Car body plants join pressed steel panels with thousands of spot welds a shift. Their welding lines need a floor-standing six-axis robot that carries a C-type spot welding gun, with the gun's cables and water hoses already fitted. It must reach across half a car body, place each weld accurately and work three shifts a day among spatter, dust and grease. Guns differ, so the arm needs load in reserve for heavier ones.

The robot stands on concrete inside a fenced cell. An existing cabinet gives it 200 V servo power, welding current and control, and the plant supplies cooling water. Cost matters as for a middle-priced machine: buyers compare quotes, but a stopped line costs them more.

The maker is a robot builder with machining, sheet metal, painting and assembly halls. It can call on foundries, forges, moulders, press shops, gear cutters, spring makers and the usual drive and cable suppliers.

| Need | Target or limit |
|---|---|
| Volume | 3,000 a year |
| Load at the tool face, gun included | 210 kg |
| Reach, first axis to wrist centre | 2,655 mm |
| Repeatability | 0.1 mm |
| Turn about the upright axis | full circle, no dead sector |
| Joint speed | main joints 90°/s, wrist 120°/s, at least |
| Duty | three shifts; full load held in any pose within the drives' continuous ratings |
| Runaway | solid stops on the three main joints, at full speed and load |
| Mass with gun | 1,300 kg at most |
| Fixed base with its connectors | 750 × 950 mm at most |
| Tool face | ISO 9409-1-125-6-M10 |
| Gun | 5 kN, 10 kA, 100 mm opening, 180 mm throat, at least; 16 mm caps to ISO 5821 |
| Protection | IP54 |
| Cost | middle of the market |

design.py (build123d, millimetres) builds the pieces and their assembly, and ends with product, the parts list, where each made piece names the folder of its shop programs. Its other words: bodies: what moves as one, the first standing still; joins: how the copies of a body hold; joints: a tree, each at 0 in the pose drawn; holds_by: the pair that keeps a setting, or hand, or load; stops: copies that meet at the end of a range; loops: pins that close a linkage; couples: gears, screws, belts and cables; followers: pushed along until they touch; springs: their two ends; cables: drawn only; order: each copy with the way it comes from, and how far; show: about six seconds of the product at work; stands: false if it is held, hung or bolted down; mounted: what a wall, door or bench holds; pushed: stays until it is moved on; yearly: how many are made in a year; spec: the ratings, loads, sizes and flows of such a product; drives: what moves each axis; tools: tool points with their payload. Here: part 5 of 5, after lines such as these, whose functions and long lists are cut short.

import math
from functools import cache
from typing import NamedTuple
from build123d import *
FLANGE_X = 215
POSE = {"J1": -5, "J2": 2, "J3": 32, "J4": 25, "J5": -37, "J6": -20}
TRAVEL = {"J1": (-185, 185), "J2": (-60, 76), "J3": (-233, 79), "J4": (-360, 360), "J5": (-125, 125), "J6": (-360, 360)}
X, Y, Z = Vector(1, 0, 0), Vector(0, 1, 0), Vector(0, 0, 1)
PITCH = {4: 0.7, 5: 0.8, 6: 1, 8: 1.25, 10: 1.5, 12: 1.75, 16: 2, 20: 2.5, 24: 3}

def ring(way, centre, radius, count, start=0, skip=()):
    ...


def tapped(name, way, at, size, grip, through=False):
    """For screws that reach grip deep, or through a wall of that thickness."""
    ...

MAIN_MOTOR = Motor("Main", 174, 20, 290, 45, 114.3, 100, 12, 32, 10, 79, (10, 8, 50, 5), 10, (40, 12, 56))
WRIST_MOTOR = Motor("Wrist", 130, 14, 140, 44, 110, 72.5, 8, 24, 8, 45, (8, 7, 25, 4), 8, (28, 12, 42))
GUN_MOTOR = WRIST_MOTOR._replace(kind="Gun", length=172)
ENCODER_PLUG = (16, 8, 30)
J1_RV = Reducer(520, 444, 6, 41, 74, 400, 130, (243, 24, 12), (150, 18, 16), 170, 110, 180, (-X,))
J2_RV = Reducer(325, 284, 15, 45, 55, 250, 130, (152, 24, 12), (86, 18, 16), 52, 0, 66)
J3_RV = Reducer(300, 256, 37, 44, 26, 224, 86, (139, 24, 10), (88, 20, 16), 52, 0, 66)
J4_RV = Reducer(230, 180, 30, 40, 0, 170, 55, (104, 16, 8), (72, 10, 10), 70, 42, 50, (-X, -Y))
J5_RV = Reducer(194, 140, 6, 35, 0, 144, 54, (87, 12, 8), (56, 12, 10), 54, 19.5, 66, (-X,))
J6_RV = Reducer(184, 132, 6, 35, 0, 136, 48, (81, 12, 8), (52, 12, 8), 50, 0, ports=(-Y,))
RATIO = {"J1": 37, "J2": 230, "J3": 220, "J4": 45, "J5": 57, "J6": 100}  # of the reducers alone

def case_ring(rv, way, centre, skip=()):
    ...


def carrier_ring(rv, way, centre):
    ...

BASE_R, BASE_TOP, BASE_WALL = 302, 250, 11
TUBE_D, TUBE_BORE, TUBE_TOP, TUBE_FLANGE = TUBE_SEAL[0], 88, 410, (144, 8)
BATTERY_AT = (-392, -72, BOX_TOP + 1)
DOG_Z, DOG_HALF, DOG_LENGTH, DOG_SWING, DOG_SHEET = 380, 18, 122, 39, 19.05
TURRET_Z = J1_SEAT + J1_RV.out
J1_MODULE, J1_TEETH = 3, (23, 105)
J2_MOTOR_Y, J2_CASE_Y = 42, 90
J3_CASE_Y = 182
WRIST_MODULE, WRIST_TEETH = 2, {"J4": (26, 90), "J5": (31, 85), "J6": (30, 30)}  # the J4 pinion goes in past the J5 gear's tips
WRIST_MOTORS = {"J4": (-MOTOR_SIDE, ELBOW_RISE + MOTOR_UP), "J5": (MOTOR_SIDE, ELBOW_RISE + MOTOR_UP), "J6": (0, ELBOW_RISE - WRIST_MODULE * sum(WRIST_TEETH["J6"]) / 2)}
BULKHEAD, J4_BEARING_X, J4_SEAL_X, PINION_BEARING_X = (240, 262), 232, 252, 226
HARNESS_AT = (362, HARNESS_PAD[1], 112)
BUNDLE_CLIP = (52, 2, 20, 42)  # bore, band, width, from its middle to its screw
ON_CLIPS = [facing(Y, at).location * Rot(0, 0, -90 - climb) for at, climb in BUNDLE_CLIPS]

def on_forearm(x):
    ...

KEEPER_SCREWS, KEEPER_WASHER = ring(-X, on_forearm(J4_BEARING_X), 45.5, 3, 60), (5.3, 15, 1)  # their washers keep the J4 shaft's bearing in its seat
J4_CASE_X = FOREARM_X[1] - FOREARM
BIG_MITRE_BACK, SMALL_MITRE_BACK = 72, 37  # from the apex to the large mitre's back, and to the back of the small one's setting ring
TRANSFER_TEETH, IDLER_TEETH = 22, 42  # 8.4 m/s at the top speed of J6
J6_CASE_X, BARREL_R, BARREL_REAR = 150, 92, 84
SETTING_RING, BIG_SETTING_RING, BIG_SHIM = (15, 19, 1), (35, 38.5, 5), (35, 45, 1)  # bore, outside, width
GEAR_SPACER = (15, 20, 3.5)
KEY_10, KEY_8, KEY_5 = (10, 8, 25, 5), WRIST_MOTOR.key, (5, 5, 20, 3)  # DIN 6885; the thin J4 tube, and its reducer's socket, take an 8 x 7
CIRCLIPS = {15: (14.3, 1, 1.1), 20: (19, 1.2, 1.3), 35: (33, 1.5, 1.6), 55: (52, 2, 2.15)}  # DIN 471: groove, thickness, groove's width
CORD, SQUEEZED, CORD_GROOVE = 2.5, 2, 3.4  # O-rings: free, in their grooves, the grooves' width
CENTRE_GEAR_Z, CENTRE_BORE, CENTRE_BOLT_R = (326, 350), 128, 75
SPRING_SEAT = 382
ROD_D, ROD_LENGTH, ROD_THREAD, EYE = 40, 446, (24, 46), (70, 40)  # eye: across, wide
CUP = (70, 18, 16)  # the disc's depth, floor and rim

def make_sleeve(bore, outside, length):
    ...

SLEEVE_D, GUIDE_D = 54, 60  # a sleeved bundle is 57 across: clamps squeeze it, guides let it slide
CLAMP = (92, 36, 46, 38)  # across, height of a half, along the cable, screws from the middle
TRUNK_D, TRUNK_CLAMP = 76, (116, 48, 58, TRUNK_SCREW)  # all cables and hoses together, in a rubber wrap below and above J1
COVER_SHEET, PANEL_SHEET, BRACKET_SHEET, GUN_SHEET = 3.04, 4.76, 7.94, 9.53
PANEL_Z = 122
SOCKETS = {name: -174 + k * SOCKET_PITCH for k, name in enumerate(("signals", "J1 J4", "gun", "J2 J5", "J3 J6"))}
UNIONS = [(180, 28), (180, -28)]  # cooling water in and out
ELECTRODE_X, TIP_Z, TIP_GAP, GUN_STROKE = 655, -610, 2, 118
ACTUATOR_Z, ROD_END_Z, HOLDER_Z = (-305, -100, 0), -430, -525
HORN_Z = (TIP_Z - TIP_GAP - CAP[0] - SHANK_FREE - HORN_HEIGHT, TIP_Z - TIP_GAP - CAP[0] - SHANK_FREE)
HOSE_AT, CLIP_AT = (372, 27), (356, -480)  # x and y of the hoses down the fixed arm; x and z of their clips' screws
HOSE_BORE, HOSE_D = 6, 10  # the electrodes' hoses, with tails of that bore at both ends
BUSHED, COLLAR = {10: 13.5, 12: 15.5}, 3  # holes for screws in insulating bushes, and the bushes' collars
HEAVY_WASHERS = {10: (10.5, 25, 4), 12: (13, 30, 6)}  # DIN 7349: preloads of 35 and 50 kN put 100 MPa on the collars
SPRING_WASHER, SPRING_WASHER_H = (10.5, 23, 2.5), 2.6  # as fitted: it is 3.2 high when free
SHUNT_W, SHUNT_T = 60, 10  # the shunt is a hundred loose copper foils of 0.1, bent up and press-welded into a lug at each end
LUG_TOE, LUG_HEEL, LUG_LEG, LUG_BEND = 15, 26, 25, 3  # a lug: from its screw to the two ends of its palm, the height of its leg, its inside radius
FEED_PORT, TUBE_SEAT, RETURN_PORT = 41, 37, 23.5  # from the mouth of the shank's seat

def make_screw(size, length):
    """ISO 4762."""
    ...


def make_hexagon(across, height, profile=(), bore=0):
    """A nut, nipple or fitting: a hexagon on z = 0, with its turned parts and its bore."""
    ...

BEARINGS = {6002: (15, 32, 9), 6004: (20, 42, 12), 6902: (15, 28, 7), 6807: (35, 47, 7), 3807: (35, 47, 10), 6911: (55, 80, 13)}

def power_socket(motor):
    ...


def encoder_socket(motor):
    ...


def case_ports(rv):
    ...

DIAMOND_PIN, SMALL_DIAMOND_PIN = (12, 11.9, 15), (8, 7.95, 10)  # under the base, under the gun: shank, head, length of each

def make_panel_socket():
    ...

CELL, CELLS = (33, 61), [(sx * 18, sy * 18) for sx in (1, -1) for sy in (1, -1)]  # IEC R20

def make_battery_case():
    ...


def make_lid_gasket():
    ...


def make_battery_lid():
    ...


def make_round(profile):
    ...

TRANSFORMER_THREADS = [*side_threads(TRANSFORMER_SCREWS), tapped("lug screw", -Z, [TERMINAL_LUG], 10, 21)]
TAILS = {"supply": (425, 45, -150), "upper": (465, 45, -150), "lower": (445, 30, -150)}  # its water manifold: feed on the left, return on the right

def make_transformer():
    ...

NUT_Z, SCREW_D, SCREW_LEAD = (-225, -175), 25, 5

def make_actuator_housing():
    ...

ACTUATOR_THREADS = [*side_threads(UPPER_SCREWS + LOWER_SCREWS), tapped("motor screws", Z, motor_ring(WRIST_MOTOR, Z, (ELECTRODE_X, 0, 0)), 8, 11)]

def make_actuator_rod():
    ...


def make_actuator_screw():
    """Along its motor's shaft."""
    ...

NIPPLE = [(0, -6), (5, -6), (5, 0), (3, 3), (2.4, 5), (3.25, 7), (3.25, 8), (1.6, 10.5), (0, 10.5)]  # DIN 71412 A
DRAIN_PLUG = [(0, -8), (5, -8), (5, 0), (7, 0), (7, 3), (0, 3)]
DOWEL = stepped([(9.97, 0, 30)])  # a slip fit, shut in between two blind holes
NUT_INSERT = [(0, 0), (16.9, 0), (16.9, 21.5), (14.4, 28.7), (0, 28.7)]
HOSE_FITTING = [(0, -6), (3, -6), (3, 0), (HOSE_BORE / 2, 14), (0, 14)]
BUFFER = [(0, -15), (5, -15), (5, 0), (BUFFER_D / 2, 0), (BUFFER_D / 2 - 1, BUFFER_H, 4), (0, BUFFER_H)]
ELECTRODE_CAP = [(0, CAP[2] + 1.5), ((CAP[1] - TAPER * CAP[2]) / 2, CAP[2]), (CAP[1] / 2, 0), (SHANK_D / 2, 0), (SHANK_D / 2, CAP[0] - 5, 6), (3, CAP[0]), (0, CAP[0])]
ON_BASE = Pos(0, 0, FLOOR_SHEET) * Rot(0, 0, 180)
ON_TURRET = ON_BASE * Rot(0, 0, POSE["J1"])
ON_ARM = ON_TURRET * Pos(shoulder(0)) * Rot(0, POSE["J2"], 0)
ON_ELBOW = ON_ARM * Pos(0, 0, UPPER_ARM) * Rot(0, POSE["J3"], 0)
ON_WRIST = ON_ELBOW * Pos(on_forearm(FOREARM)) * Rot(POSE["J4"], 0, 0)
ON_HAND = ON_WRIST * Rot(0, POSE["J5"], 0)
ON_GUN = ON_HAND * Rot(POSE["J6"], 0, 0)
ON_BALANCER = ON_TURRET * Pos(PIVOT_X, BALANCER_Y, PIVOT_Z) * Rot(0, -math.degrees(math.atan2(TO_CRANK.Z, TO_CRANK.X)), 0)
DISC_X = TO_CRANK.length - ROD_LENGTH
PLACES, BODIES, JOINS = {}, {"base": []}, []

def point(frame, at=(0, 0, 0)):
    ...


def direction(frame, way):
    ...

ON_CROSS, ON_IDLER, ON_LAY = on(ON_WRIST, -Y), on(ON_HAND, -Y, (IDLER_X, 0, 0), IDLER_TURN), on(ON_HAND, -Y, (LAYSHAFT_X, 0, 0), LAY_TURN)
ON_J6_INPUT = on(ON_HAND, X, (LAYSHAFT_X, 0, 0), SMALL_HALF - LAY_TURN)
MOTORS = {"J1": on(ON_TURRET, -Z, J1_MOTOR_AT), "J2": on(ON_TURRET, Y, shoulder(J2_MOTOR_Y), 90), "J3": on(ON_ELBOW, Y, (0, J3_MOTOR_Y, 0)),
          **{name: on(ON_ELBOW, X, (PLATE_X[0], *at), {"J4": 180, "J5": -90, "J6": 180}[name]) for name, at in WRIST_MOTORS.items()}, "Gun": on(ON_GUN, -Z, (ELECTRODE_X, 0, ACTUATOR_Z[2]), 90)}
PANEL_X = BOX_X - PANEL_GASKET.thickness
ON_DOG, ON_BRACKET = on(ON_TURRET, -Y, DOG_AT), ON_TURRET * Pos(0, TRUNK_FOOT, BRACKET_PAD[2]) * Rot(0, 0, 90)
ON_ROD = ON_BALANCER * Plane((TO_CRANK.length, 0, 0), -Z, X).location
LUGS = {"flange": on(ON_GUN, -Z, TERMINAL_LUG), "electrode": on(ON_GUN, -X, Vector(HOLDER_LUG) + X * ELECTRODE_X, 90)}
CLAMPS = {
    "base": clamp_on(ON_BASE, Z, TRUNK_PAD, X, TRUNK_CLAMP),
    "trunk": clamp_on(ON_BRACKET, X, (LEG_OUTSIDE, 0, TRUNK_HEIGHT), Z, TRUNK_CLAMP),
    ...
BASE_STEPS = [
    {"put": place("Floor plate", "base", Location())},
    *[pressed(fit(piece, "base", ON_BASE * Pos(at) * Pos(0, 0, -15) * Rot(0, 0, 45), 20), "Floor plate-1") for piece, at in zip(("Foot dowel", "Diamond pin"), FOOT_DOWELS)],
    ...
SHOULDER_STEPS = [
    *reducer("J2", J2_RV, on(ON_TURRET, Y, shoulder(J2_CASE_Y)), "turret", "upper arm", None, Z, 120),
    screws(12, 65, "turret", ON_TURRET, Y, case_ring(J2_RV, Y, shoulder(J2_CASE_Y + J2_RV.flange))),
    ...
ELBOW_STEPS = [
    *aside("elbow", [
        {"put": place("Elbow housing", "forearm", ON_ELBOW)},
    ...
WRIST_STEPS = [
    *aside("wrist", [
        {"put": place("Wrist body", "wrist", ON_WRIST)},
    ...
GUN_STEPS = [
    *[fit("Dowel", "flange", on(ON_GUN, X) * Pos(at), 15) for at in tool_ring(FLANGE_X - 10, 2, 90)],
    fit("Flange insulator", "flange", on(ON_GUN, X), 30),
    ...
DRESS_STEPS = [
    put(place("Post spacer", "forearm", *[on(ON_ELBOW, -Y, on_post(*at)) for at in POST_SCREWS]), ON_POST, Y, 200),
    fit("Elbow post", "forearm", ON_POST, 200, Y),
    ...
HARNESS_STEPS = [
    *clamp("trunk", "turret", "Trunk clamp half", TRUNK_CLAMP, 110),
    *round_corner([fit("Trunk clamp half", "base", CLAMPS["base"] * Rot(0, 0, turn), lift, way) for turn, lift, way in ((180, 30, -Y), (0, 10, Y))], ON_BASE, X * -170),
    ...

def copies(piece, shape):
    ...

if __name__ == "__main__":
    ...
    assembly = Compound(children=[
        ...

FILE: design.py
        *copies("Rod nut", make_hexagon(36, 21.5, NUT_INSERT, 24)),  # Rod nut
        *copies("Anchor washer", make_sleeve(21, 37, 3)),  # Anchor washer
        *copies("Dowel", make_round(DOWEL)),  # Dowel
        *copies("Grease nipple", make_hexagon(11, 3, NIPPLE)),  # Grease nipple
        *copies("Drain plug", make_hexagon(10, 8, DRAIN_PLUG)),  # Drain plug
        *copies("Hose fitting", make_hexagon(8, 4, HOSE_FITTING, 3.5)),  # Hose fitting
        *copies("Buffer", make_round(BUFFER)),  # Buffer
        *copies("Panel socket", make_panel_socket()),  # Panel socket
        *copies("Battery case", make_battery_case()),  # Battery case
        *copies("Battery lid", make_battery_lid()),  # Battery lid
        *copies("Lid gasket", make_lid_gasket()),  # Lid gasket
        *copies("D cell", make_sleeve(0, *CELL)),  # D cell
        *copies("Transformer", make_transformer()),  # Transformer
        *copies("Actuator housing", make_actuator_housing()),  # Actuator housing
        *copies("Actuator rod", make_actuator_rod()),  # Actuator rod
        *copies("Actuator screw", make_actuator_screw()),  # Actuator screw
        *copies("Electrode cap", make_round(ELECTRODE_CAP)),  # Electrode cap
        *copies("Screw M4x10", make_screw(4, 10)),  # Screw M4x10
        *copies("Screw M4x16", make_screw(4, 16)),  # Screw M4x16
        *copies("Screw M5x12", make_screw(5, 12)),  # Screw M5x12
        *copies("Screw M6x10", make_screw(6, 10)),  # Screw M6x10
        *copies("Screw M6x12", make_screw(6, 12)),  # Screw M6x12
        *copies("Screw M6x16", make_screw(6, 16)),  # Screw M6x16
        *copies("Screw M6x20", make_screw(6, 20)),  # Screw M6x20
        *copies("Screw M8x12", make_screw(8, 12)),  # Screw M8x12
        *copies("Screw M8x20", make_screw(8, 20)),  # Screw M8x20
        *copies("Screw M8x25", make_screw(8, 25)),  # Screw M8x25
        *copies("Screw M8x40", make_screw(8, 40)),  # Screw M8x40
        *copies("Screw M8x50", make_screw(8, 50)),  # Screw M8x50
        *copies("Screw M8x55", make_screw(8, 55)),  # Screw M8x55
        *copies("Screw M8x60", make_screw(8, 60)),  # Screw M8x60
        *copies("Screw M8x80", make_screw(8, 80)),  # Screw M8x80
        *copies("Screw M8x100", make_screw(8, 100)),  # Screw M8x100
        *copies("Screw M8x110", make_screw(8, 110)),  # Screw M8x110
        *copies("Screw M10x25", make_screw(10, 25)),  # Screw M10x25
        *copies("Screw M10x30", make_screw(10, 30)),  # Screw M10x30
        *copies("Screw M10x35", make_screw(10, 35)),  # Screw M10x35
        *copies("Screw M10x45", make_screw(10, 45)),  # Screw M10x45
        *copies("Screw M10x60", make_screw(10, 60)),  # Screw M10x60
        *copies("Screw M10x65", make_screw(10, 65)),  # Screw M10x65
        *copies("Screw M10x75", make_screw(10, 75)),  # Screw M10x75
        *copies("Screw M10x90", make_screw(10, 90)),  # Screw M10x90
        *copies("Screw M12x25", make_screw(12, 25)),  # Screw M12x25
        *copies("Screw M12x35", make_screw(12, 35)),  # Screw M12x35
        *copies("Screw M12x40", make_screw(12, 40)),  # Screw M12x40
        *copies("Screw M12x45", make_screw(12, 45)),  # Screw M12x45
        *copies("Screw M12x60", make_screw(12, 60)),  # Screw M12x60
        *copies("Screw M12x65", make_screw(12, 65)),  # Screw M12x65
        *copies("Screw M12x80", make_screw(12, 80)),  # Screw M12x80
        *copies("Screw M16x45", make_screw(16, 45)),  # Screw M16x45
        *copies("Screw M16x70", make_screw(16, 70)),  # Screw M16x70
        *copies("Screw M16x130", make_screw(16, 130)),  # Screw M16x130
        *copies("Screw M20x50", make_screw(20, 50)),  # Screw M20x50
    ])

# ---------------------------------------------------------------- the product
YELLOW, BLACK = "#f5d20a paint", "#26262b paint"
IRON, STEEL, GEAR_STEEL, SHAFT_STEEL, ALUMINIUM = "ductile iron", "mild steel S235", "case-hardening steel 16MnCr5", "alloy steel 42CrMo4", "aluminium 6061-T6"
MADE = [
    ("cast iron", BLACK, ["Base"]),
    (IRON, YELLOW, ["Turret", "Upper arm", "Elbow housing", "Wrist body", "Balancer shell", "Balancer cover"]),
    (IRON, BLACK, ["Tilting housing", "Gun adapter"]),
    (IRON, "blackened steel", ["Spring disc", "Cable tube"]),
    ("aluminium A356", YELLOW, ["Forearm", "Motor plate"]),
    (GEAR_STEEL, "steel", ["Centre gear", "J1 pinion", "J4 pinion", "J5 pinion", "J6 pinion", "J4 gear", "J5 gear", "J6 gear", "Transfer gear", "Idler gear"]),
    (SHAFT_STEEL, "steel", ["J4 rear shaft", "J4 front shaft", "J5 rear shaft", "J5 front shaft", "J6 rear shaft", "J6 front shaft", "Cross shaft", "Idler stud", "Balancer rod"]),
    (SHAFT_STEEL, "blackened steel", ["Tool flange", "Pivot pin", "Crank pin"]),
    (STEEL, "blackened steel", ["Guide bush"]),
    (STEEL, "steel", ["Thrust sleeve"]),
    ("spring steel", "blackened steel", ["Outer spring", "Middle spring", "Inner spring"]),
    (STEEL, YELLOW, ["Turret clamp plate", "Lower clamp plate", "Upper clamp plate", "Elbow post", "Harness bracket", "Forearm standoff", "Port cover", "Trunk bracket", "Arm cover"]),
    (STEEL, BLACK, ["Floor plate", "Guide bracket", "Wrist cover", "Connector panel", "Neck plate", "Mounting disc"]),
    ("steel C45", "blackened steel", ["Stop dog", "Horn plate"]),
    ("structural steel S355", "blackened steel", ["Stop blade"]),
    ("aluminium 1050-H14", "aluminium", ["Stop block"]),
    (STEEL, "#55585f paint", ["Wrist guard"]),
    (ALUMINIUM, YELLOW, ["Clamp half", "Trunk clamp half"]),
    (ALUMINIUM, BLACK, ["Guide half"]),
    (ALUMINIUM, "#60645a paint", ["Gun side plate", "Fixed arm"]),
    (ALUMINIUM, "aluminium", ["Gun tie plate", "Gun back plate", "Arm spacer"]),
    ("copper", "copper", ["Horn", "Electrode holder", "Electrode shank"]),  # chromium-zirconium copper
    ("copper", "copper", ["Arm link"]),
    ("rubber NBR", "black rubber", ["Panel gasket", "Gear case gasket", "Wrist gasket"]),  # cut from sheet a fifth thicker than they are drawn and made here
    ("phenolic laminate", "#4a2c20 plastic", ["Flange insulator", "Arm shim"]),
]


def thread(size, start, end, male=False, pitch=None):
    return {"male": male, "d": size, "pitch": pitch or PITCH[size], "from": list(Vector(start)), "to": list(Vector(end))}


def threads(*groups):
    return [thread(holes.size, p, Vector(p) - holes.way * holes.thread) for holes in groups for p in holes.at]


def bought(name, finish, grams, material="steel", tapped_holes=()):
    return {"bought": name, "finish": finish, "material": material, "grams": grams, **({"threads": list(tapped_holes)} if tapped_holes else {})}


def reducer_pieces(name, rv, label, kilograms, input_grams):
    case = threads(tapped("", -Z, case_ring(rv, Z, (0, 0, 0)), 12, 20)) if rv is J1_RV else []
    case += threads(*case_ports(rv))
    carrier = [] if rv is J1_RV else threads(tapped("", Z, carrier_ring(rv, Z, (0, 0, rv.out)), rv.carrier_bolts[2], 1.7 * rv.carrier_bolts[2]))
    drive = threads(tapped("", -Z, ring(Z, (0, 0, TURRET_Z - CENTRE_GEAR_Z[0]), CENTRE_BOLT_R, 6), 8, 16)) if rv is J1_RV else []
    return {f"{name} reducer case": bought(label, "blackened steel", 350 * kilograms, tapped_holes=case), f"{name} reducer carrier": bought(label, "steel", 610 * kilograms, tapped_holes=carrier),
            f"{name} reducer input": bought(label, "steel", input_grams, tapped_holes=drive),
            f"{name} O-ring": bought(f"O-ring {rv.spigot_d - 2 * SQUEEZED} x {CORD}, NBR", "black rubber", 5, "rubber NBR")}


def motor_pieces(size, label, kilograms):
    kind, power, signal = size.kind, power_socket(size), encoder_socket(size)
    return {f"{kind} motor housing": bought(label, "#1c1c22 paint", 220 * kilograms, "aluminium", [thread(size.plug[0], power, power + X * size.plug[1], True, 1.5)]),
            f"{kind} motor stator": bought(label, "copper", 400 * kilograms), f"{kind} motor brake": bought(label, "steel", 140 * kilograms),
            f"{kind} motor rotor": bought(label, "steel", 220 * kilograms, tapped_holes=threads(tapped("", Z, [(0, 0, size.end)], size.end_screw, 20))),
            f"{kind} motor encoder": bought(label, "#c8281e plastic", 20 * kilograms, "PBT", [thread(16, signal, signal + X * 8, True, 1)]),
            f"{kind} motor O-ring": bought(f"O-ring {size.pilot + 8 - CORD:g} x {CORD}, NBR", "black rubber", 2, "rubber NBR")}


ACTUATOR = "ball screw gun actuator 25 x 5, 6 kN, 8 kN peak, 140 stroke, insulated rod"
PIECES = {
    **{name: {"folder": name.lower().replace(" ", "_"), "material": material, "finish": finish} for material, finish, names in MADE for name in names},
    **reducer_pieces("J1", J1_RV, "hollow cycloidal reducer 520, 37:1, 12250 N m peak, with main bearings and lip seal", 130, 8000),
    **reducer_pieces("J2", J2_RV, "cycloidal reducer 325, 230:1, 4900 N m, 12250 N m peak, with main bearings and lip seal", 57, 1200),
    **reducer_pieces("J3", J3_RV, "cycloidal reducer 300, 220:1, 3720 N m, 9300 N m peak, with main bearings and lip seal", 40, 1500),
    **reducer_pieces("J4", J4_RV, "hollow cycloidal reducer 230, 45:1, 3500 N m peak, input socket 55 with an 8 keyway, with main bearings and a lip seal at each end", 15, 950),
    **reducer_pieces("J5", J5_RV, "hollow cycloidal reducer 194, 57:1, 3500 N m peak, input shaft 35 with a 10 keyway, with main bearings and lip seal", 10, 420),
    **reducer_pieces("J6", J6_RV, "cycloidal reducer 184, 100:1, 1950 N m peak, with main bearings and lip seal", 8, 330),
    **motor_pieces(MAIN_MOTOR, "AC servo motor 174 frame, 200 V 5500 W, 30 N m, with brake and absolute encoder", 29),
    **motor_pieces(WRIST_MOTOR, "AC servo motor 130 frame, 200 V 2700 W, 12 N m, with brake and absolute encoder", 9),
    **motor_pieces(GUN_MOTOR, "AC servo motor 130 frame, 200 V 2500 W, 8 N m, with brake and absolute encoder", 11),
    "Main pinion washer": bought("large washer 10.5 x 44 x 3", "steel", 34), "Wrist pinion washer": bought("large washer 8.4 x 34 x 3", "steel", 20),
    "Power plug": bought("keyed round motor plug M28, 7 pins, 46 A", "#3a3a40 plastic", 110, "aluminium", [thread(28, (0, 0, 0), (0, 0, 13), pitch=1.5)]),
    "Main power plug": bought("keyed round motor plug M40, 6 pins, 80 A", "#3a3a40 plastic", 280, "aluminium", [thread(40, (0, 0, 0), (0, 0, 13), pitch=1.5)]),
    "Encoder plug": bought("keyed round encoder plug M16, 10 pins", "#3a3a40 plastic", 30, "aluminium", [thread(16, (0, 0, 0), (0, 0, 9), pitch=1)]),
    "Large mitre gear": bought("mitre gear module 3, 30 teeth, bore 35 with a 10 keyway, case-hardened and lapped", "steel", 560),
    "Small mitre gear": bought("mitre gear module 2.5, 20 teeth, bore 15 with a 5 keyway, case-hardened and lapped", "steel", 160),
    **{f"Bearing {number} {part} ring": {"bought": f"BEARING {number}"} if number in (6002, 6004, 6902) else
       bought("double-row angular contact " * (number == 3807) + "ball bearing {}, {} x {} x {}".format(number, *size), "steel", size[1] * size[2] // (24 if part == "inner" else 11))
       for number, size in BEARINGS.items() for part in ("inner", "outer")},
    **{"Key {}x{}x{}".format(*size): bought("round-ended shaft key {} x {} x {} to DIN 6885".format(*size), "steel", round(math.prod(size[:3]) / 140, 1), "steel C45")
       for size in (MAIN_MOTOR.key, KEY_10, KEY_8, KEY_5)},
    **{f"Circlip {shaft}": {**bought(f"external circlip for a {shaft} shaft, to DIN 471", "blackened spring steel", round(shaft**2 / 400, 1), "spring steel"), "flexible": True}
       for shaft in CIRCLIPS},
    "Bore circlip": {**bought("internal circlip for a 32 bore, to DIN 472", "blackened spring steel", 2.2, "spring steel"), "flexible": True},
    "Idler circlip": {**bought("internal circlip for a 42 bore, to DIN 472", "blackened spring steel", 5.4, "spring steel"), "flexible": True},
    "Keeper washer": bought("large washer {} x {} x {} to ISO 7093".format(*KEEPER_WASHER), "zinc steel", 1.2),
    **{name: bought("ground spacer ring {} x {} x {}, chosen in steps of 0.05".format(*size), "steel", grams)
       for name, size, grams in (("Setting ring", SETTING_RING, 0.8), ("Large setting ring", BIG_SETTING_RING, 8), ("Large shim", BIG_SHIM, 5))},
    "Gear spacer": bought("steel spacer ring {} x {} x {}".format(*GEAR_SPACER), "steel", 4),
    **{f"Face O-ring {2 * rv.face_seal}": bought(f"O-ring {2 * rv.face_seal - CORD} x {CORD}, NBR", "black rubber", 3, "rubber NBR") for rv in (J1_RV, J2_RV, J4_RV)},
    "Tube O-ring": bought(f"O-ring {TUBE_D - 2 * SQUEEZED} x {CORD}, NBR", "black rubber", 2, "rubber NBR"),
    "Cable bush": bought("ribbed push-in cable bush for an 88 bore", "black plastic", 14, "PA6"),
    "Breather": bought("sintered breather plug M10", "blackened steel", 9, tapped_holes=[thread(10, (0, 0, -8), (0, 0, 0), True)]),
    "Water union": bought("bulkhead hose union M16 x 1.5, 10 mm tails", "brass", 65, "brass", [thread(16, (0, 0, -18), (0, 0, 0), True, 1.5)]), "Union nut": {"bought": "ISO4035 M16x1.5"},
    "Water tube": bought("electrode cooling tube 5 x 0.5 x 108", "brass", 6, "brass"),
    "Shunt lug": bought("pressed lug M10 of an insulated flexible copper shunt, laminated, 600 mm2", "copper", 270, "copper"),
    **{f"Insulating bush M{size}": bought(f"glass-epoxy insulating collar bush for M{size}", "#4a2c20 plastic", size / 2, "phenolic laminate") for size in BUSHED},
    **{f"Heavy washer M{size}": bought("heavy steel washer {} x {} x {} to DIN 7349".format(*washer), "zinc steel", round(washer[1] ** 2 * washer[2] / 200)) for size, washer in HEAVY_WASHERS.items()},
    "Insulating washer": bought("glass-epoxy insulating washer 10.5 x 40 x 2", "#4a2c20 plastic", 4, "phenolic laminate"),
    "Spring washer M10": bought("conical spring washer {} x {} x {} to DIN 6796".format(*SPRING_WASHER), "blackened spring steel", 6.5, "spring steel"), "Nut M10": {"bought": "ISO4032 M10"},
    "Washer M12": {"bought": "ISO7089 M12", "finish": "blackened steel"}, "Foot dowel": {"bought": "ISO2338 12x30"},
    **{name: bought("hardened diamond locating pin, press-fit shank {0} x {2}, head {1} x {2}".format(*size), "steel", grams)
       for name, size, grams in (("Diamond pin", DIAMOND_PIN, 22), ("Small diamond pin", SMALL_DIAMOND_PIN, 6.5))},
    "Access plug": bought("screw plug M20 with hexagon head", "blackened steel", 50, tapped_holes=[thread(20, (0, 0, -10), (0, 0, 0), True)]),
    "Dog pin": bought("shoulder screw 16 x 20, M12, to ISO 7379", "blackened steel", 82, tapped_holes=[thread(12, (0, 0, -18), (0, 0, 0), True)]),
    "Hose clip": bought(f"hose clip {HOSE_D} for an M6 screw", "black plastic", 1.5, "PA6"),
    "Bundle clip": bought(f"rubber-lined cable clip {BUNDLE_CLIP[0]} x {BUNDLE_CLIP[2]} for an M6 screw, to DIN 3016", "zinc steel", 45),
    "Plate dowel": {"bought": "ISO2338 8x20"}, "Set screw": {"bought": "ISO4026 M10x20", "finish": "blackened steel"}, "Earth washer": {"bought": "ISO7089 M8"},
    "Tube seal": bought("rotary shaft seal 100 x 120 x 12, type A, nbr", "black rubber", 75, "rubber"),
    "J4 shaft seal": bought("rotary shaft seal 63 x 85 x 10, type A, nbr", "black rubber", 45, "rubber"),
    "Eye bush": bought("wrapped composite bush 40 x 44 x 40, with grease pockets", "bronze", 80, "bronze"), "Trunnion bush": bought("flanged composite bush 40 x 44 x 22, with grease pockets", "bronze", 55, "bronze"),
    "Guide liner": bought("self-lubricating graphite-plugged bronze bush 40 x 50 x 30", "bronze", 155, "bronze"),
    "Rod wiper": bought("rod wiper ring 40 x 50 x 6, NBR", "black rubber", 5, "rubber NBR"),
    "Post spacer": bought("steel distance sleeve 8.4 x 20 x 35", "zinc steel", 70), "Rod nut": {"bought": "ISO7040 M24"}, "Anchor washer": {"bought": "ISO7089 M20", "finish": "blackened steel"},
    "Dowel": bought("insulating zirconia locating pin 10 e7 x 30", "white plastic", 13, "ceramic"),
    "Grease nipple": bought("grease nipple M10, DIN 71412 A", "zinc steel", 6, tapped_holes=[thread(10, (0, 0, -6), (0, 0, 0), True)]),
    "Drain plug": bought("screw plug M10 with hexagon head", "blackened steel", 9, tapped_holes=[thread(10, (0, 0, -8), (0, 0, 0), True)]),
    "Hose fitting": bought(f"hose fitting M6, {HOSE_BORE} mm tail", "brass", 3, "brass", [thread(6, (0, 0, -6), (0, 0, 0), True)]),
    "Buffer": bought("urethane buffer 50 x 28 with M10 stud", "black rubber", 110, "rubber", [thread(10, (0, 0, -15), (0, 0, 0), True)]),
    "Panel socket": bought("heavy-duty keyed modular bulkhead socket, size 24B, 1000 V, contacts to 200 A", "#8b8d92 paint", 450, "aluminium"),
    "Battery case": bought("panel battery holder 4 x D, 6 V, with 1 A fuse", "black plastic", 160, "ABS", threads(tapped("", Z, [(0, 0, 4)], 4, 11))),
    "Battery lid": bought("lid of a panel battery holder 4 x D", "black plastic", 35, "ABS"),
    "Lid gasket": bought("lid gasket of a panel battery holder 4 x D, NBR", "black rubber", 2, "rubber NBR"),
    "D cell": bought("alkaline cell D, 1.5 V", "zinc steel", 140),
    "Transformer": bought("medium-frequency welding transformer 75 kVA, 12 kA, with terminal box, thermostat and water manifold", "#9a9ca2 paint", 26000, tapped_holes=threads(*TRANSFORMER_THREADS)),
    "Actuator housing": bought(ACTUATOR, "aluminium", 9000, "aluminium", threads(*ACTUATOR_THREADS)), "Actuator rod": bought(ACTUATOR, "chrome", 2200), "Actuator screw": bought(ACTUATOR, "steel", 950),
    "Electrode cap": bought("spot welding electrode cap 16 x 20, ISO 5821 F", "copper", 25, "copper"),
    # Screws are grade 12.9, put in with threadlocker, which also seals the threads that go through a wall. The bearings inside the wrist shafts are sealed and greased for life.
    **{name: {"bought": f"ISO4762 {name.split()[1]}", "finish": "blackened steel"} for name in PLACES if name.startswith("Screw")},
}
PIECES["Balancer rod"]["threads"] = [thread(24, (0, 0, -ROD_LENGTH - ROD_THREAD[1]), (0, 0, -ROD_LENGTH - 12), True)]


def hinge(name, on_body, moves, frame, way=Z, at=(0, 0, 0)):
    travel = {"range": [limit - POSE[name] for limit in TRAVEL[name]]} if name in TRAVEL else {}
    return {"name": name, "type": "hinge", "on": on_body, "moves": moves, "at": point(frame, at), "axis": direction(frame, way), **travel}


def couple(follows, drive, ratio, follower, driver, unit=False):
    return {"follows": follows, "drive": drive, "ratio": ratio, "between": [follower, driver], **({"unit": True} if unit else {})}


FRAMES = {"base": ON_BASE, "turret": ON_TURRET, "upper arm": ON_ARM, "forearm": ON_ELBOW, "wrist": ON_WRIST, "flange": ON_GUN, "electrode": ON_GUN}


def via(body, *points):
    """Points (x, y, z) or (x, y, z, heading) of a cable, in that body's frame."""
    return [[body, point(FRAMES[body], p[:3]), *([direction(FRAMES[body], Vector(p[3]).normalized())] if len(p) > 3 else [])] for p in points]


def held(body, name, size=CLAMP):
    return [[body, point(CLAMPS[name], Z * z), direction(CLAMPS[name], Z)] for z in (-size[2] / 2, size[2] / 2)]


def clipped(k):
    return [["forearm", point(ON_ELBOW * ON_CLIPS[k]), direction(ON_ELBOW * ON_CLIPS[k], Y)]]


def route(*stretches):
    """Gives each point without a heading that of a spline between its neighbours that have one."""
    through = [p for stretch in stretches for p in stretch]
    fixed = [k for k, p in enumerate(through) if len(p) > 2]
    for a, b in zip(fixed, fixed[1:]):
        curve = Edge.make_spline([Vector(p[1]) for p in through[a:b + 1]], [Vector(through[k][2]) for k in (a, b)], scale=False)
        for p in through[a + 1:b]:
            p.append(list(curve.tangent_at(Vector(p[1]))))
    return through


def joined(first, *others):
    return first + [p for run in others for p in run[1:]]


def beside(run, shift):
    """The way of one cable in a bundle. shift: toward the robot's left where the bundle starts."""
    through, across = [], Vector(direction(FRAMES[run[0][0]], Y))
    for body, at, heading in run:
        heading = Vector(heading)
        across = (across - heading * across.dot(heading)).normalized()
        through.append([body, list(Vector(at) + across * shift[0] + heading.cross(across) * shift[1]), list(heading)])
    return through


def into_trunk(start, place):
    """From the back of the connector panel, by two equal arcs, into the base's clamp and through J1."""
    run, first = beside(TRUNK, place), via("base", (*start, X))
    a, b, ahead = Vector(first[0][1]), Vector(run[0][1]), Vector(run[0][2])
    chord = (b - a).normalized()
    return [*first, ["base", list((a + b) / 2), list(chord * 2 * chord.dot(ahead) - ahead)], *run]


def cable(d, finish, *stretches):
    return {"d": d, "finish": finish, "through": route(*stretches)}


def tie(body, at, heading):
    """A cable tie round the open bundle."""
    loop = ring(Z, (0, 0, 0), SLEEVE_D / 2, 4)
    frame = Plane(at, z_dir=heading).location
    return cable(4, "white plastic", [[body, point(frame, p), direction(frame, Z.cross(p).normalized())] for p in loop + loop[:1]])


def coupling(body, at, heading, length=44):
    """An in-line hose coupling, at which the length that wears is changed."""
    return cable(20, "chrome", [[body, list(Vector(at) + Vector(heading) * side * length / 2), heading] for side in (-1, 1)])


def lug_end(body, out):
    return [[body, point(LUGS[body], (LUG_HEEL - SHUNT_T / 2, 0, LUG_LEG)), direction(LUGS[body], Z * out)]]


def tail(name, side, heading):
    x, y, z = TAILS[name]
    return via("flange", (x, side * y, z, heading))


SLEEVE, LEATHER, JACKET, PURPLE, HOSE = "#8c8fa0 rubber", "#6b4a3c rubber", "#2a2a32 rubber", "#4e2c4a rubber", "#b8322a rubber"
SOCKET_BACK = PANEL_X - PANEL_SHEET + 20
TRUNK = route(held("base", "base", TRUNK_CLAMP), via("base", (-100, 0, 60, X), (-29, 0, 89, X + Z), (0, 0, 160, Z)), held("turret", "trunk", TRUNK_CLAMP))
ROUND_TURRET = route(via("turret", (150, -55, 810, (4, 0, 3)), (300, -60, 850), (440, -60, 790), (490, -60, 650), (480, -30, 500), (460, 70, 428)), held("turret", "turret"))
SHOULDER_LOOP = route(ROUND_TURRET[-1:], via("turret", (400, 380, 405), (280, 440, 450)), via("upper arm", (-62, 425, -85)), held("upper arm", "lower bundle"))
UP_ARM = route(SHOULDER_LOOP[-1:], via("upper arm", (55, 398, 370), (-20, 395, 700)), held("upper arm", "upper bundle"))
ELBOW_LOOP = route(UP_ARM[-1:], via("upper arm", (-180, 352, 1055), (-360, 225, 1155), (-305, 120, 1275)), held("forearm", "post"))
PAST_MOTORS = route(ELBOW_LOOP[-1:], via("forearm", (-45, 128, 222), (55, 128, 188), (135, 127, 154)), clipped(0))
OVER_FOREARM = route(PAST_MOTORS[-1:], via("forearm", (264, 131, 194)), clipped(1), via("forearm", (290, 118, 350), (305, 70, 460), (285, 10, 570), (310, -60, 615)), held("forearm", "standoff"))
DOWN_STANDOFF = route(OVER_FOREARM[-1:], via("forearm", (490, -135, 370), (620, -140, 300), (715, -90, 325, (1, 3, 2))))
ROUND_FOREARM = route(DOWN_STANDOFF[-1:], via("forearm", (700, 15, 376), (715, 120, 338), (820, 155, 282, (6, 1, -1))))
WRIST_LOOP = route(ROUND_FOREARM[-1:], via("forearm", (980, 165, 268)), held("wrist", "guide"), via("flange", (-40, 180, -110), (70, 150, -205), (215, 125, -185)), held("flange", "gun"))
DRESS = joined(ROUND_TURRET, SHOULDER_LOOP, UP_ARM, ELBOW_LOOP, PAST_MOTORS, OVER_FOREARM, DOWN_STANDOFF, ROUND_FOREARM, WRIST_LOOP)
OVER_DECK = route(via("turret", (72, -48, 670, (3, -2, 0)), (140, -95, 585, -Z), (110, -30, 475), (65, 130, 438, Y)))
UNDER_BALANCER = route(OVER_DECK[-1:], via("turret", (100, 290, 434), (150, 420, 540)), held("upper arm", "lower harness"), via("upper arm", (-68, 382, 280, (2, 0, 3))))
THROUGH_ARM = route(UNDER_BALANCER[-1:], via("upper arm", (-8, 346, 372), (10, 276, 490), (40, 270, 630, (0, 1, 8))))
TO_ELBOW = route(THROUGH_ARM[-1:], via("upper arm", (45, 330, 765)), held("upper arm", "upper harness"), via("upper arm", (78, 445, 1045), (200, 570, 1080), (350, 500, 1040), (376, 320, 982)), held("forearm", "elbow"),
                 via("forearm", (HARNESS_AT[0] - 12, 30, HARNESS_AT[2] - 46, (-1, -3, -1.5))))
MOTOR_RUN = joined(OVER_DECK, UNDER_BALANCER, THROUGH_ARM, TO_ELBOW)
SHUNT = route(lug_end("flange", 1), via("flange", (501, 0, -365), (537, 0, -447)), lug_end("electrode", -1))
LEADS = {  # of each motor and of its encoder: diameter, place in the trunk, place in its bundle, points of its own
    "J1": ("turret", [], (16, (-27, 8), (), [(10, -45, 730), (130, -90, 800), (218, -140, 740)]), (8, (32, 0), (), [(40, 10, 700), (140, -100, 735)])),
    "J2": ("turret", [], (16, (-27, -9), (), [(80, -65, 690), (175, -110, 610), (180, -165, 490), (248, -198, 440)]), (8, (31, -10), (), [(90, 10, 675), (180, -45, 590), (220, -150, 430), (290, -255, 450)])),
    "J3": ("forearm", MOTOR_RUN, (16, (-16, -22), (-11, 0), [(280, -90, 15)]), (8, (14, -28), (-13, 13), [(290, -90, 20), (200, -180, 5)])),
    "J4": ("forearm", MOTOR_RUN, (14, (-10, -4), (0, 11), [(295, -75, 45), (190, -160, 110), (50, -275, 235)]), (8, (16, -8), (13, 13), [(300, -85, 40), (190, -170, 95), (-20, -230, 220)])),
    "J5": ("forearm", MOTOR_RUN, (14, (0, -15), (11, 0), [(290, -68, 52), (130, -92, 96), (0, -85, 108), (-95, -40, 108), (-82, 42, 104), (-24, 82, 122)]),
           (8, (14, -18), (13, -13), [(290, -80, 48), (130, -106, 90), (0, -100, 104), (-130, -45, 125), (-110, 60, 160)])),
    "J6": ("forearm", MOTOR_RUN, (14, (0, -30), (0, -11), [(290, -80, 40), (170, -130, 105), (60, -180, 150)]), (8, (24, -20), (-13, -13), [(290, -85, 32), (165, -140, 88), (0, -150, 120)])),
    "Gun": ("flange", DRESS, (14, (6, 4), (5, -17), [(290, -125, -100), (380, -150, 30), (520, -170, 115), (620, -180, 135)]),
            (8, (20, 2), (-8, -16), [(300, -110, -100), (350, -115, 10), (480, -120, 150), (625, -120, 200)])),
}
WELD_LEAD, WATER_HOSES = ((-8, 22), (0, 13)), [((14, 26), (17, -3)), ((24, 14), (-17, -3))]  # places in the trunk and in the bundle


def plug_end(name, body, socket, plug):
    return [[body, point(MOTORS[name], socket + X * plug[2]), direction(MOTORS[name], -X)]]


def motor_leads(name):
    """From the sockets on the base to the motor's two plugs."""
    body, run, *leads = LEADS[name]
    k, size = list(LEADS).index(name), GUN_MOTOR if name == "Gun" else WRIST_MOTOR if name in WRIST_MOTORS else MAIN_MOTOR
    power = next(y for motors, y in SOCKETS.items() if name.lower() in motors.lower())
    starts = [(power, PANEL_Z + (-25 if size is MAIN_MOTOR else 25)), (SOCKETS["signals"], PANEL_Z + 30 - 12 * k)]
    ends = [(power_socket(size), size.plug), (encoder_socket(size), ENCODER_PLUG)]
    return [cable(d, JACKET, into_trunk((SOCKET_BACK, *start), in_trunk), beside(run, in_run) if run else [], via(body, *points), plug_end(name, body, *end))
            for (d, in_trunk, in_run, points), start, end in zip(leads, starts, ends)]

CABLES = [
    *[lead for name in LEADS for lead in motor_leads(name)],
    cable(22, PURPLE, into_trunk((SOCKET_BACK, SOCKETS["gun"], PANEL_Z - 20), WELD_LEAD[0]), beside(DRESS, WELD_LEAD[1]),
          via("flange", (268, -125, -70), (255, -125, 60), (230, -50, 130), (324, 20, 145, X))),
    *[cable(14, JACKET, into_trunk((SOCKET_BACK + 22, y, PANEL_Z - down), in_trunk), beside(DRESS, in_run), via("flange", *points), tail("supply", side, Z))
      for (y, down), (in_trunk, in_run), side, points in zip(UNIONS, WATER_HOSES, (1, -1), (
          [(268, -92, -220), (272, -30, -282), (300, 70, -245), (385, 82, -212)], [(315, -88, -185), (390, -72, -208)]))],
    cable(5, JACKET, via("base", (*BATTERY_AT[:2], BATTERY_AT[2] - 62, -Z), (-400, -125, 150), (SOCKET_BACK, SOCKETS["signals"], 168, -X))),  # battery
    cable(5, JACKET, via("flange", (500, -52, 140, -Y), (540, -105, 175), (625, -108, 201)), plug_end("Gun", "flange", encoder_socket(GUN_MOTOR), ENCODER_PLUG)),  # thermostat
    # the flat shunt to the moving electrode flexes in the gun's middle plane; runs of its thickness, side by side, make up its width
    *[cable(SHUNT_T, "copper", beside(SHUNT, (y + (SHUNT_T - SHUNT_W) / 2, 0))) for y in range(0, SHUNT_W, SHUNT_T)],
    *[cable(HOSE_D, HOSE, *stretches) for s, port in ((1, FEED_PORT), (-1, RETURN_PORT)) for stretches in (
        [tail("upper", s, -Z), via("flange", (480, s * 50, -350)), via("electrode", (590, s * 75, -515), (ELECTRODE_X, s * 27, HOLDER_Z + port, -s * Y))],
        [tail("lower", s, -Z), via("flange", (425, s * 44, -208), (374, s * 46, -246), (HOSE_AT[0], s * HOSE_AT[1], -400, -Z), (HOSE_AT[0], s * HOSE_AT[1], -640, -Z), (470, s * 26, HORN_Z[1] - port, X),
                                   (615, s * 72, HORN_Z[1] - port, X), (ELECTRODE_X, s * 33, HORN_Z[1] - port, -s * Y))])],
    *[coupling(*beside(DRESS, in_run)[DRESS.index(PAST_MOTORS[2])]) for _, in_run in WATER_HOSES],
    # sleeves over the lengths that flex
    *[cable(SLEEVE_D, SLEEVE, run) for run in (joined(ROUND_TURRET, SHOULDER_LOOP), ELBOW_LOOP, OVER_FOREARM, ROUND_FOREARM, MOTOR_RUN)],
    cable(SLEEVE_D, LEATHER, DOWN_STANDOFF), cable(SLEEVE_D, JACKET, WRIST_LOOP),
    *[tie(*at) for at in (*UP_ARM[1:3], OVER_FOREARM[3], *ROUND_FOREARM[2:])],
]

product = {
    "name": "Six-axis spot welding robot, 210 kg",
    "yearly": 3000,
    "pieces": PIECES,
    "bodies": BODIES,
    "joins": JOINS,  # lip seals, wrapped bushes and steel dowels are drawn at their nominal size, and are sold with their interference
    # The ranges are the bare robot's. The controller also keeps the gun off the robot itself and, for the dress pack, holds J4 and J6 to half a turn each way
    "joints": [
        hinge("J1", "base", "turret", ON_TURRET, Z, (0, 0, BASE_TOP)),
        hinge("J2", "turret", "upper arm", ON_ARM, Y, (0, J2_CASE_Y + J2_RV.flange, 0)),
        hinge("J3", "upper arm", "forearm", ON_ELBOW, Y, (0, J3_CASE_Y + J3_RV.flange, 0)),
        hinge("J4", "forearm", "wrist", ON_WRIST, X, (J4_CASE_X + 20, 0, 0)),
        hinge("J5", "wrist", "hand", ON_HAND, Y),
        hinge("J6", "hand", "flange", ON_GUN, X, (J6_CASE_X + 20, 0, 0)),
        {"name": "Gun", "type": "slide", "on": "flange", "moves": "electrode", "at": point(ON_GUN, (ELECTRODE_X, 0, NUT_Z[0])), "axis": direction(ON_GUN, Z), "range": [-TIP_GAP, GUN_STROKE]},
        {**hinge("dog", "turret", "dog", ON_DOG), "range": [-DOG_SWING, DOG_SWING], "holds_by": "load"},
        hinge("balancer", "turret", "balancer", ON_BALANCER, Y),
        {"name": "rod", "type": "slide", "on": "balancer", "moves": "rod", "at": point(ON_BALANCER, (SPRING_SEAT, 0, 0)), "axis": direction(ON_BALANCER, X), "range": [-6, 214]},
        hinge("centre gear", "turret", "centre gear", ON_TURRET, Z, (0, 0, TURRET_Z)),
        *[hinge(f"{name} rotor", {"J1": "turret", "J2": "turret", "Gun": "flange"}.get(name, "forearm"), f"{name} rotor", frame) for name, frame in MOTORS.items()],
        hinge("J4 shaft", "forearm", "J4 shaft", ON_ELBOW, X, on_forearm(J4_BEARING_X)),
        hinge("J5 shaft", "forearm", "J5 shaft", ON_WRIST, X, (-BIG_MITRE_BACK, 0, 0)),
        hinge("J5 input", "wrist", "J5 input", ON_CROSS),
        hinge("J6 shaft", "forearm", "J6 shaft", ON_WRIST, X, (-SMALL_MITRE_BACK, 0, 0)),
        hinge("cross shaft", "hand", "cross shaft", ON_CROSS),
        hinge("idler", "hand", "idler", ON_IDLER),
        hinge("layshaft", "hand", "layshaft", ON_LAY),
        hinge("J6 input", "hand", "J6 input", ON_J6_INPUT),
    ],
    "loops": [{"between": ["rod", "upper arm"], "at": point(ON_ROD), "axis": direction(ON_ROD, Y)}],
    # The controller ends the six axes' ranges and brakes them. Just past those of J1 to J3 stand the dog and the base's blade, the two buffers, and the elbow's two soft blocks.
    "stops": [{"joint": "Gun", "at": -TIP_GAP, "between": ["Electrode cap-2", "Electrode cap-1"]}, {"joint": "Gun", "at": GUN_STROKE, "between": ["Actuator rod-1", "Actuator housing-1"]},
              *[{"joint": "dog", "at": side * DOG_SWING, "between": ["Stop dog-1", "Turret-1"]} for side in (1, -1)]],
    "followers": [{"joint": "dog", "between": ["Stop dog-1", "Stop blade-1"], "pushed": True}],
    "couples": [
        couple("centre gear", "J1", RATIO["J1"], "J1 reducer input-1", "J1 reducer carrier-1", True),
        couple("J1 rotor", "centre gear", J1_TEETH[1] / J1_TEETH[0], "J1 pinion-1", "Centre gear-1"),
        *[couple(follows, name, RATIO[name], f"{name} reducer input-1", f"{name} reducer carrier-1", True)
          for name, follows in (("J2", "J2 rotor"), ("J3", "J3 rotor"), ("J4", "J4 shaft"), ("J5", "J5 input"), ("J6", "J6 input"))],
        couple("J5 shaft", "J5 input", 1, "Large mitre gear-1", "Large mitre gear-2"),  # it also turns once with J4
        couple("layshaft", "J6 input", -1, "Small mitre gear-3", "Small mitre gear-4"),
        couple("idler", "layshaft", -TRANSFER_TEETH / IDLER_TEETH, "Idler gear-1", "Transfer gear-2"),
        couple("cross shaft", "idler", -IDLER_TEETH / TRANSFER_TEETH, "Transfer gear-1", "Idler gear-1"),
        couple("J6 shaft", "cross shaft", 1, "Small mitre gear-1", "Small mitre gear-2"),  # it also turns once with J4, and once against J5
        *[couple(f"{name} rotor", f"{name} shaft", -wheel / pinion, f"{name} pinion-1", f"{name} gear-1") for name, (pinion, wheel) in WRIST_TEETH.items()],
        couple("Gun rotor", "Gun", 360 / SCREW_LEAD, "Actuator screw-1", "Actuator rod-1", True),
    ],
    "springs": [{"copy": f"{which} spring-1", "from": ["balancer", point(ON_BALANCER, (SPRING_SEAT, 0, 0))], "to": ["rod", point(ON_BALANCER, (DISC_X - CUP[0], 0, 0))]} for which in ("Outer", "Middle", "Inner")],
    # Ratings of motor or reducer, whichever is less: the balancer gives J2 up to 5500 N m more. The J6 motor turns with J4 as well as with J5
    "drives": [{"joint": joint, "by": [f"{kind} motor stator-{k}", f"{kind} motor rotor-{k}"], "rated": rated, "peak": peak, "speed": speed, "brake": True, **({"with": other} if other else {})}
               for joint, kind, k, rated, peak, speed, other in (
                   ("J1", "Main", 1, 4000, 11000, 120, None), ("J2", "Main", 2, 4900, 12250, 105, None), ("J3", "Main", 3, 3720, 9300, 110, None), ("J4", "Wrist", 2, 1400, 3500, 140, None),
                   ("J5", "Wrist", 3, 1400, 3500, 140, "J4"), ("J6", "Wrist", 1, 780, 1950, 220, "J5"), ("Gun", "Gun", 1, 6000, 8000, 250, None))],
    "tools": [{"on": "Tool flange-1", "at": point(ON_GUN, (FLANGE_X, 0, 0)), "payload_kg": 210}],  # the gun is part of this load, not on top of it
    # Supply, all from the cabinet by the five sockets on the base, from which each lead runs unbroken to its plug:
    #   servo amplifier, 3 x 200 V: 80 A peak to each of J1 to J3 (6 mm2, M40 plugs), 40 A to each of J4 to J6 and the gun (2.5 mm2, M28 plugs);
    #   three sockets take one main and one wrist motor each, on 100 A and 40 A contacts
    #   brake output, 90 V DC, 0.4 A a brake, two cores of each motor lead; the stop buttons at cabinet and pendant cut the amplifier and this output
    #   encoder inputs, 5 V, 0.3 A an encoder: all seven leads end at the signal socket, where the four D cells give them 6 V while the cabinet is off;
    #   the transformer's thermostat goes by two more cores of the gun's encoder lead to the weld timer
    #   weld timer, 500 V, 1 kHz, 150 A (22 mm2, 200 A contacts), by the gun socket, which it shares with the gun motor, to the transformer; from there
    #   12 kA by shunt and moving electrode, and back by horn, fixed arm and arm links
    #   an earth core in each motor lead and in the welding supply; the base has an earth screw of its own
    # Cooling water comes by the two unions on the base to the transformer's manifold, and from there to each cap and back.
    "cables": CABLES,
    "order": BASE_STEPS + SHOULDER_STEPS + ELBOW_STEPS + WRIST_STEPS + GUN_STEPS + DRESS_STEPS + HARNESS_STEPS,
    "show": [
        {"move": {"Gun": 110}, "seconds": 0.6},
        {"move": {"J1": 25, "J2": -12, "J3": 0, "J4": -25, "J5": 15, "J6": 20}, "seconds": 1.2},
        {"move": {"J1": 40, "J2": 22, "J3": -28, "J4": -50, "J5": 5, "J6": 45}, "seconds": 1.2},
        {"move": {"Gun": 0}, "seconds": 0.5},
        {"move": {"Gun": 110}, "seconds": 0.5},
        {"move": {"J1": 0, "J2": 0, "J3": 0, "J4": 0, "J5": 0, "J6": 0}, "seconds": 1.5},
        {"move": {"Gun": 0}, "seconds": 0.5},
    ],
    "stands": False,  # it is bolted to plates in the floor, in a fenced cell: links and crank have no guards
    "mounted": BASE_STEPS[0]["put"],
    # The IP number is that of joints, motors, plugs and battery holder: the cable way through base and J1 is open, and drains below
    "spec": {"grams": 1240000 + 90000, "volts": 200, "ip": 54, "mates": [["Tool flange-1", "PCD 125"]]},
}
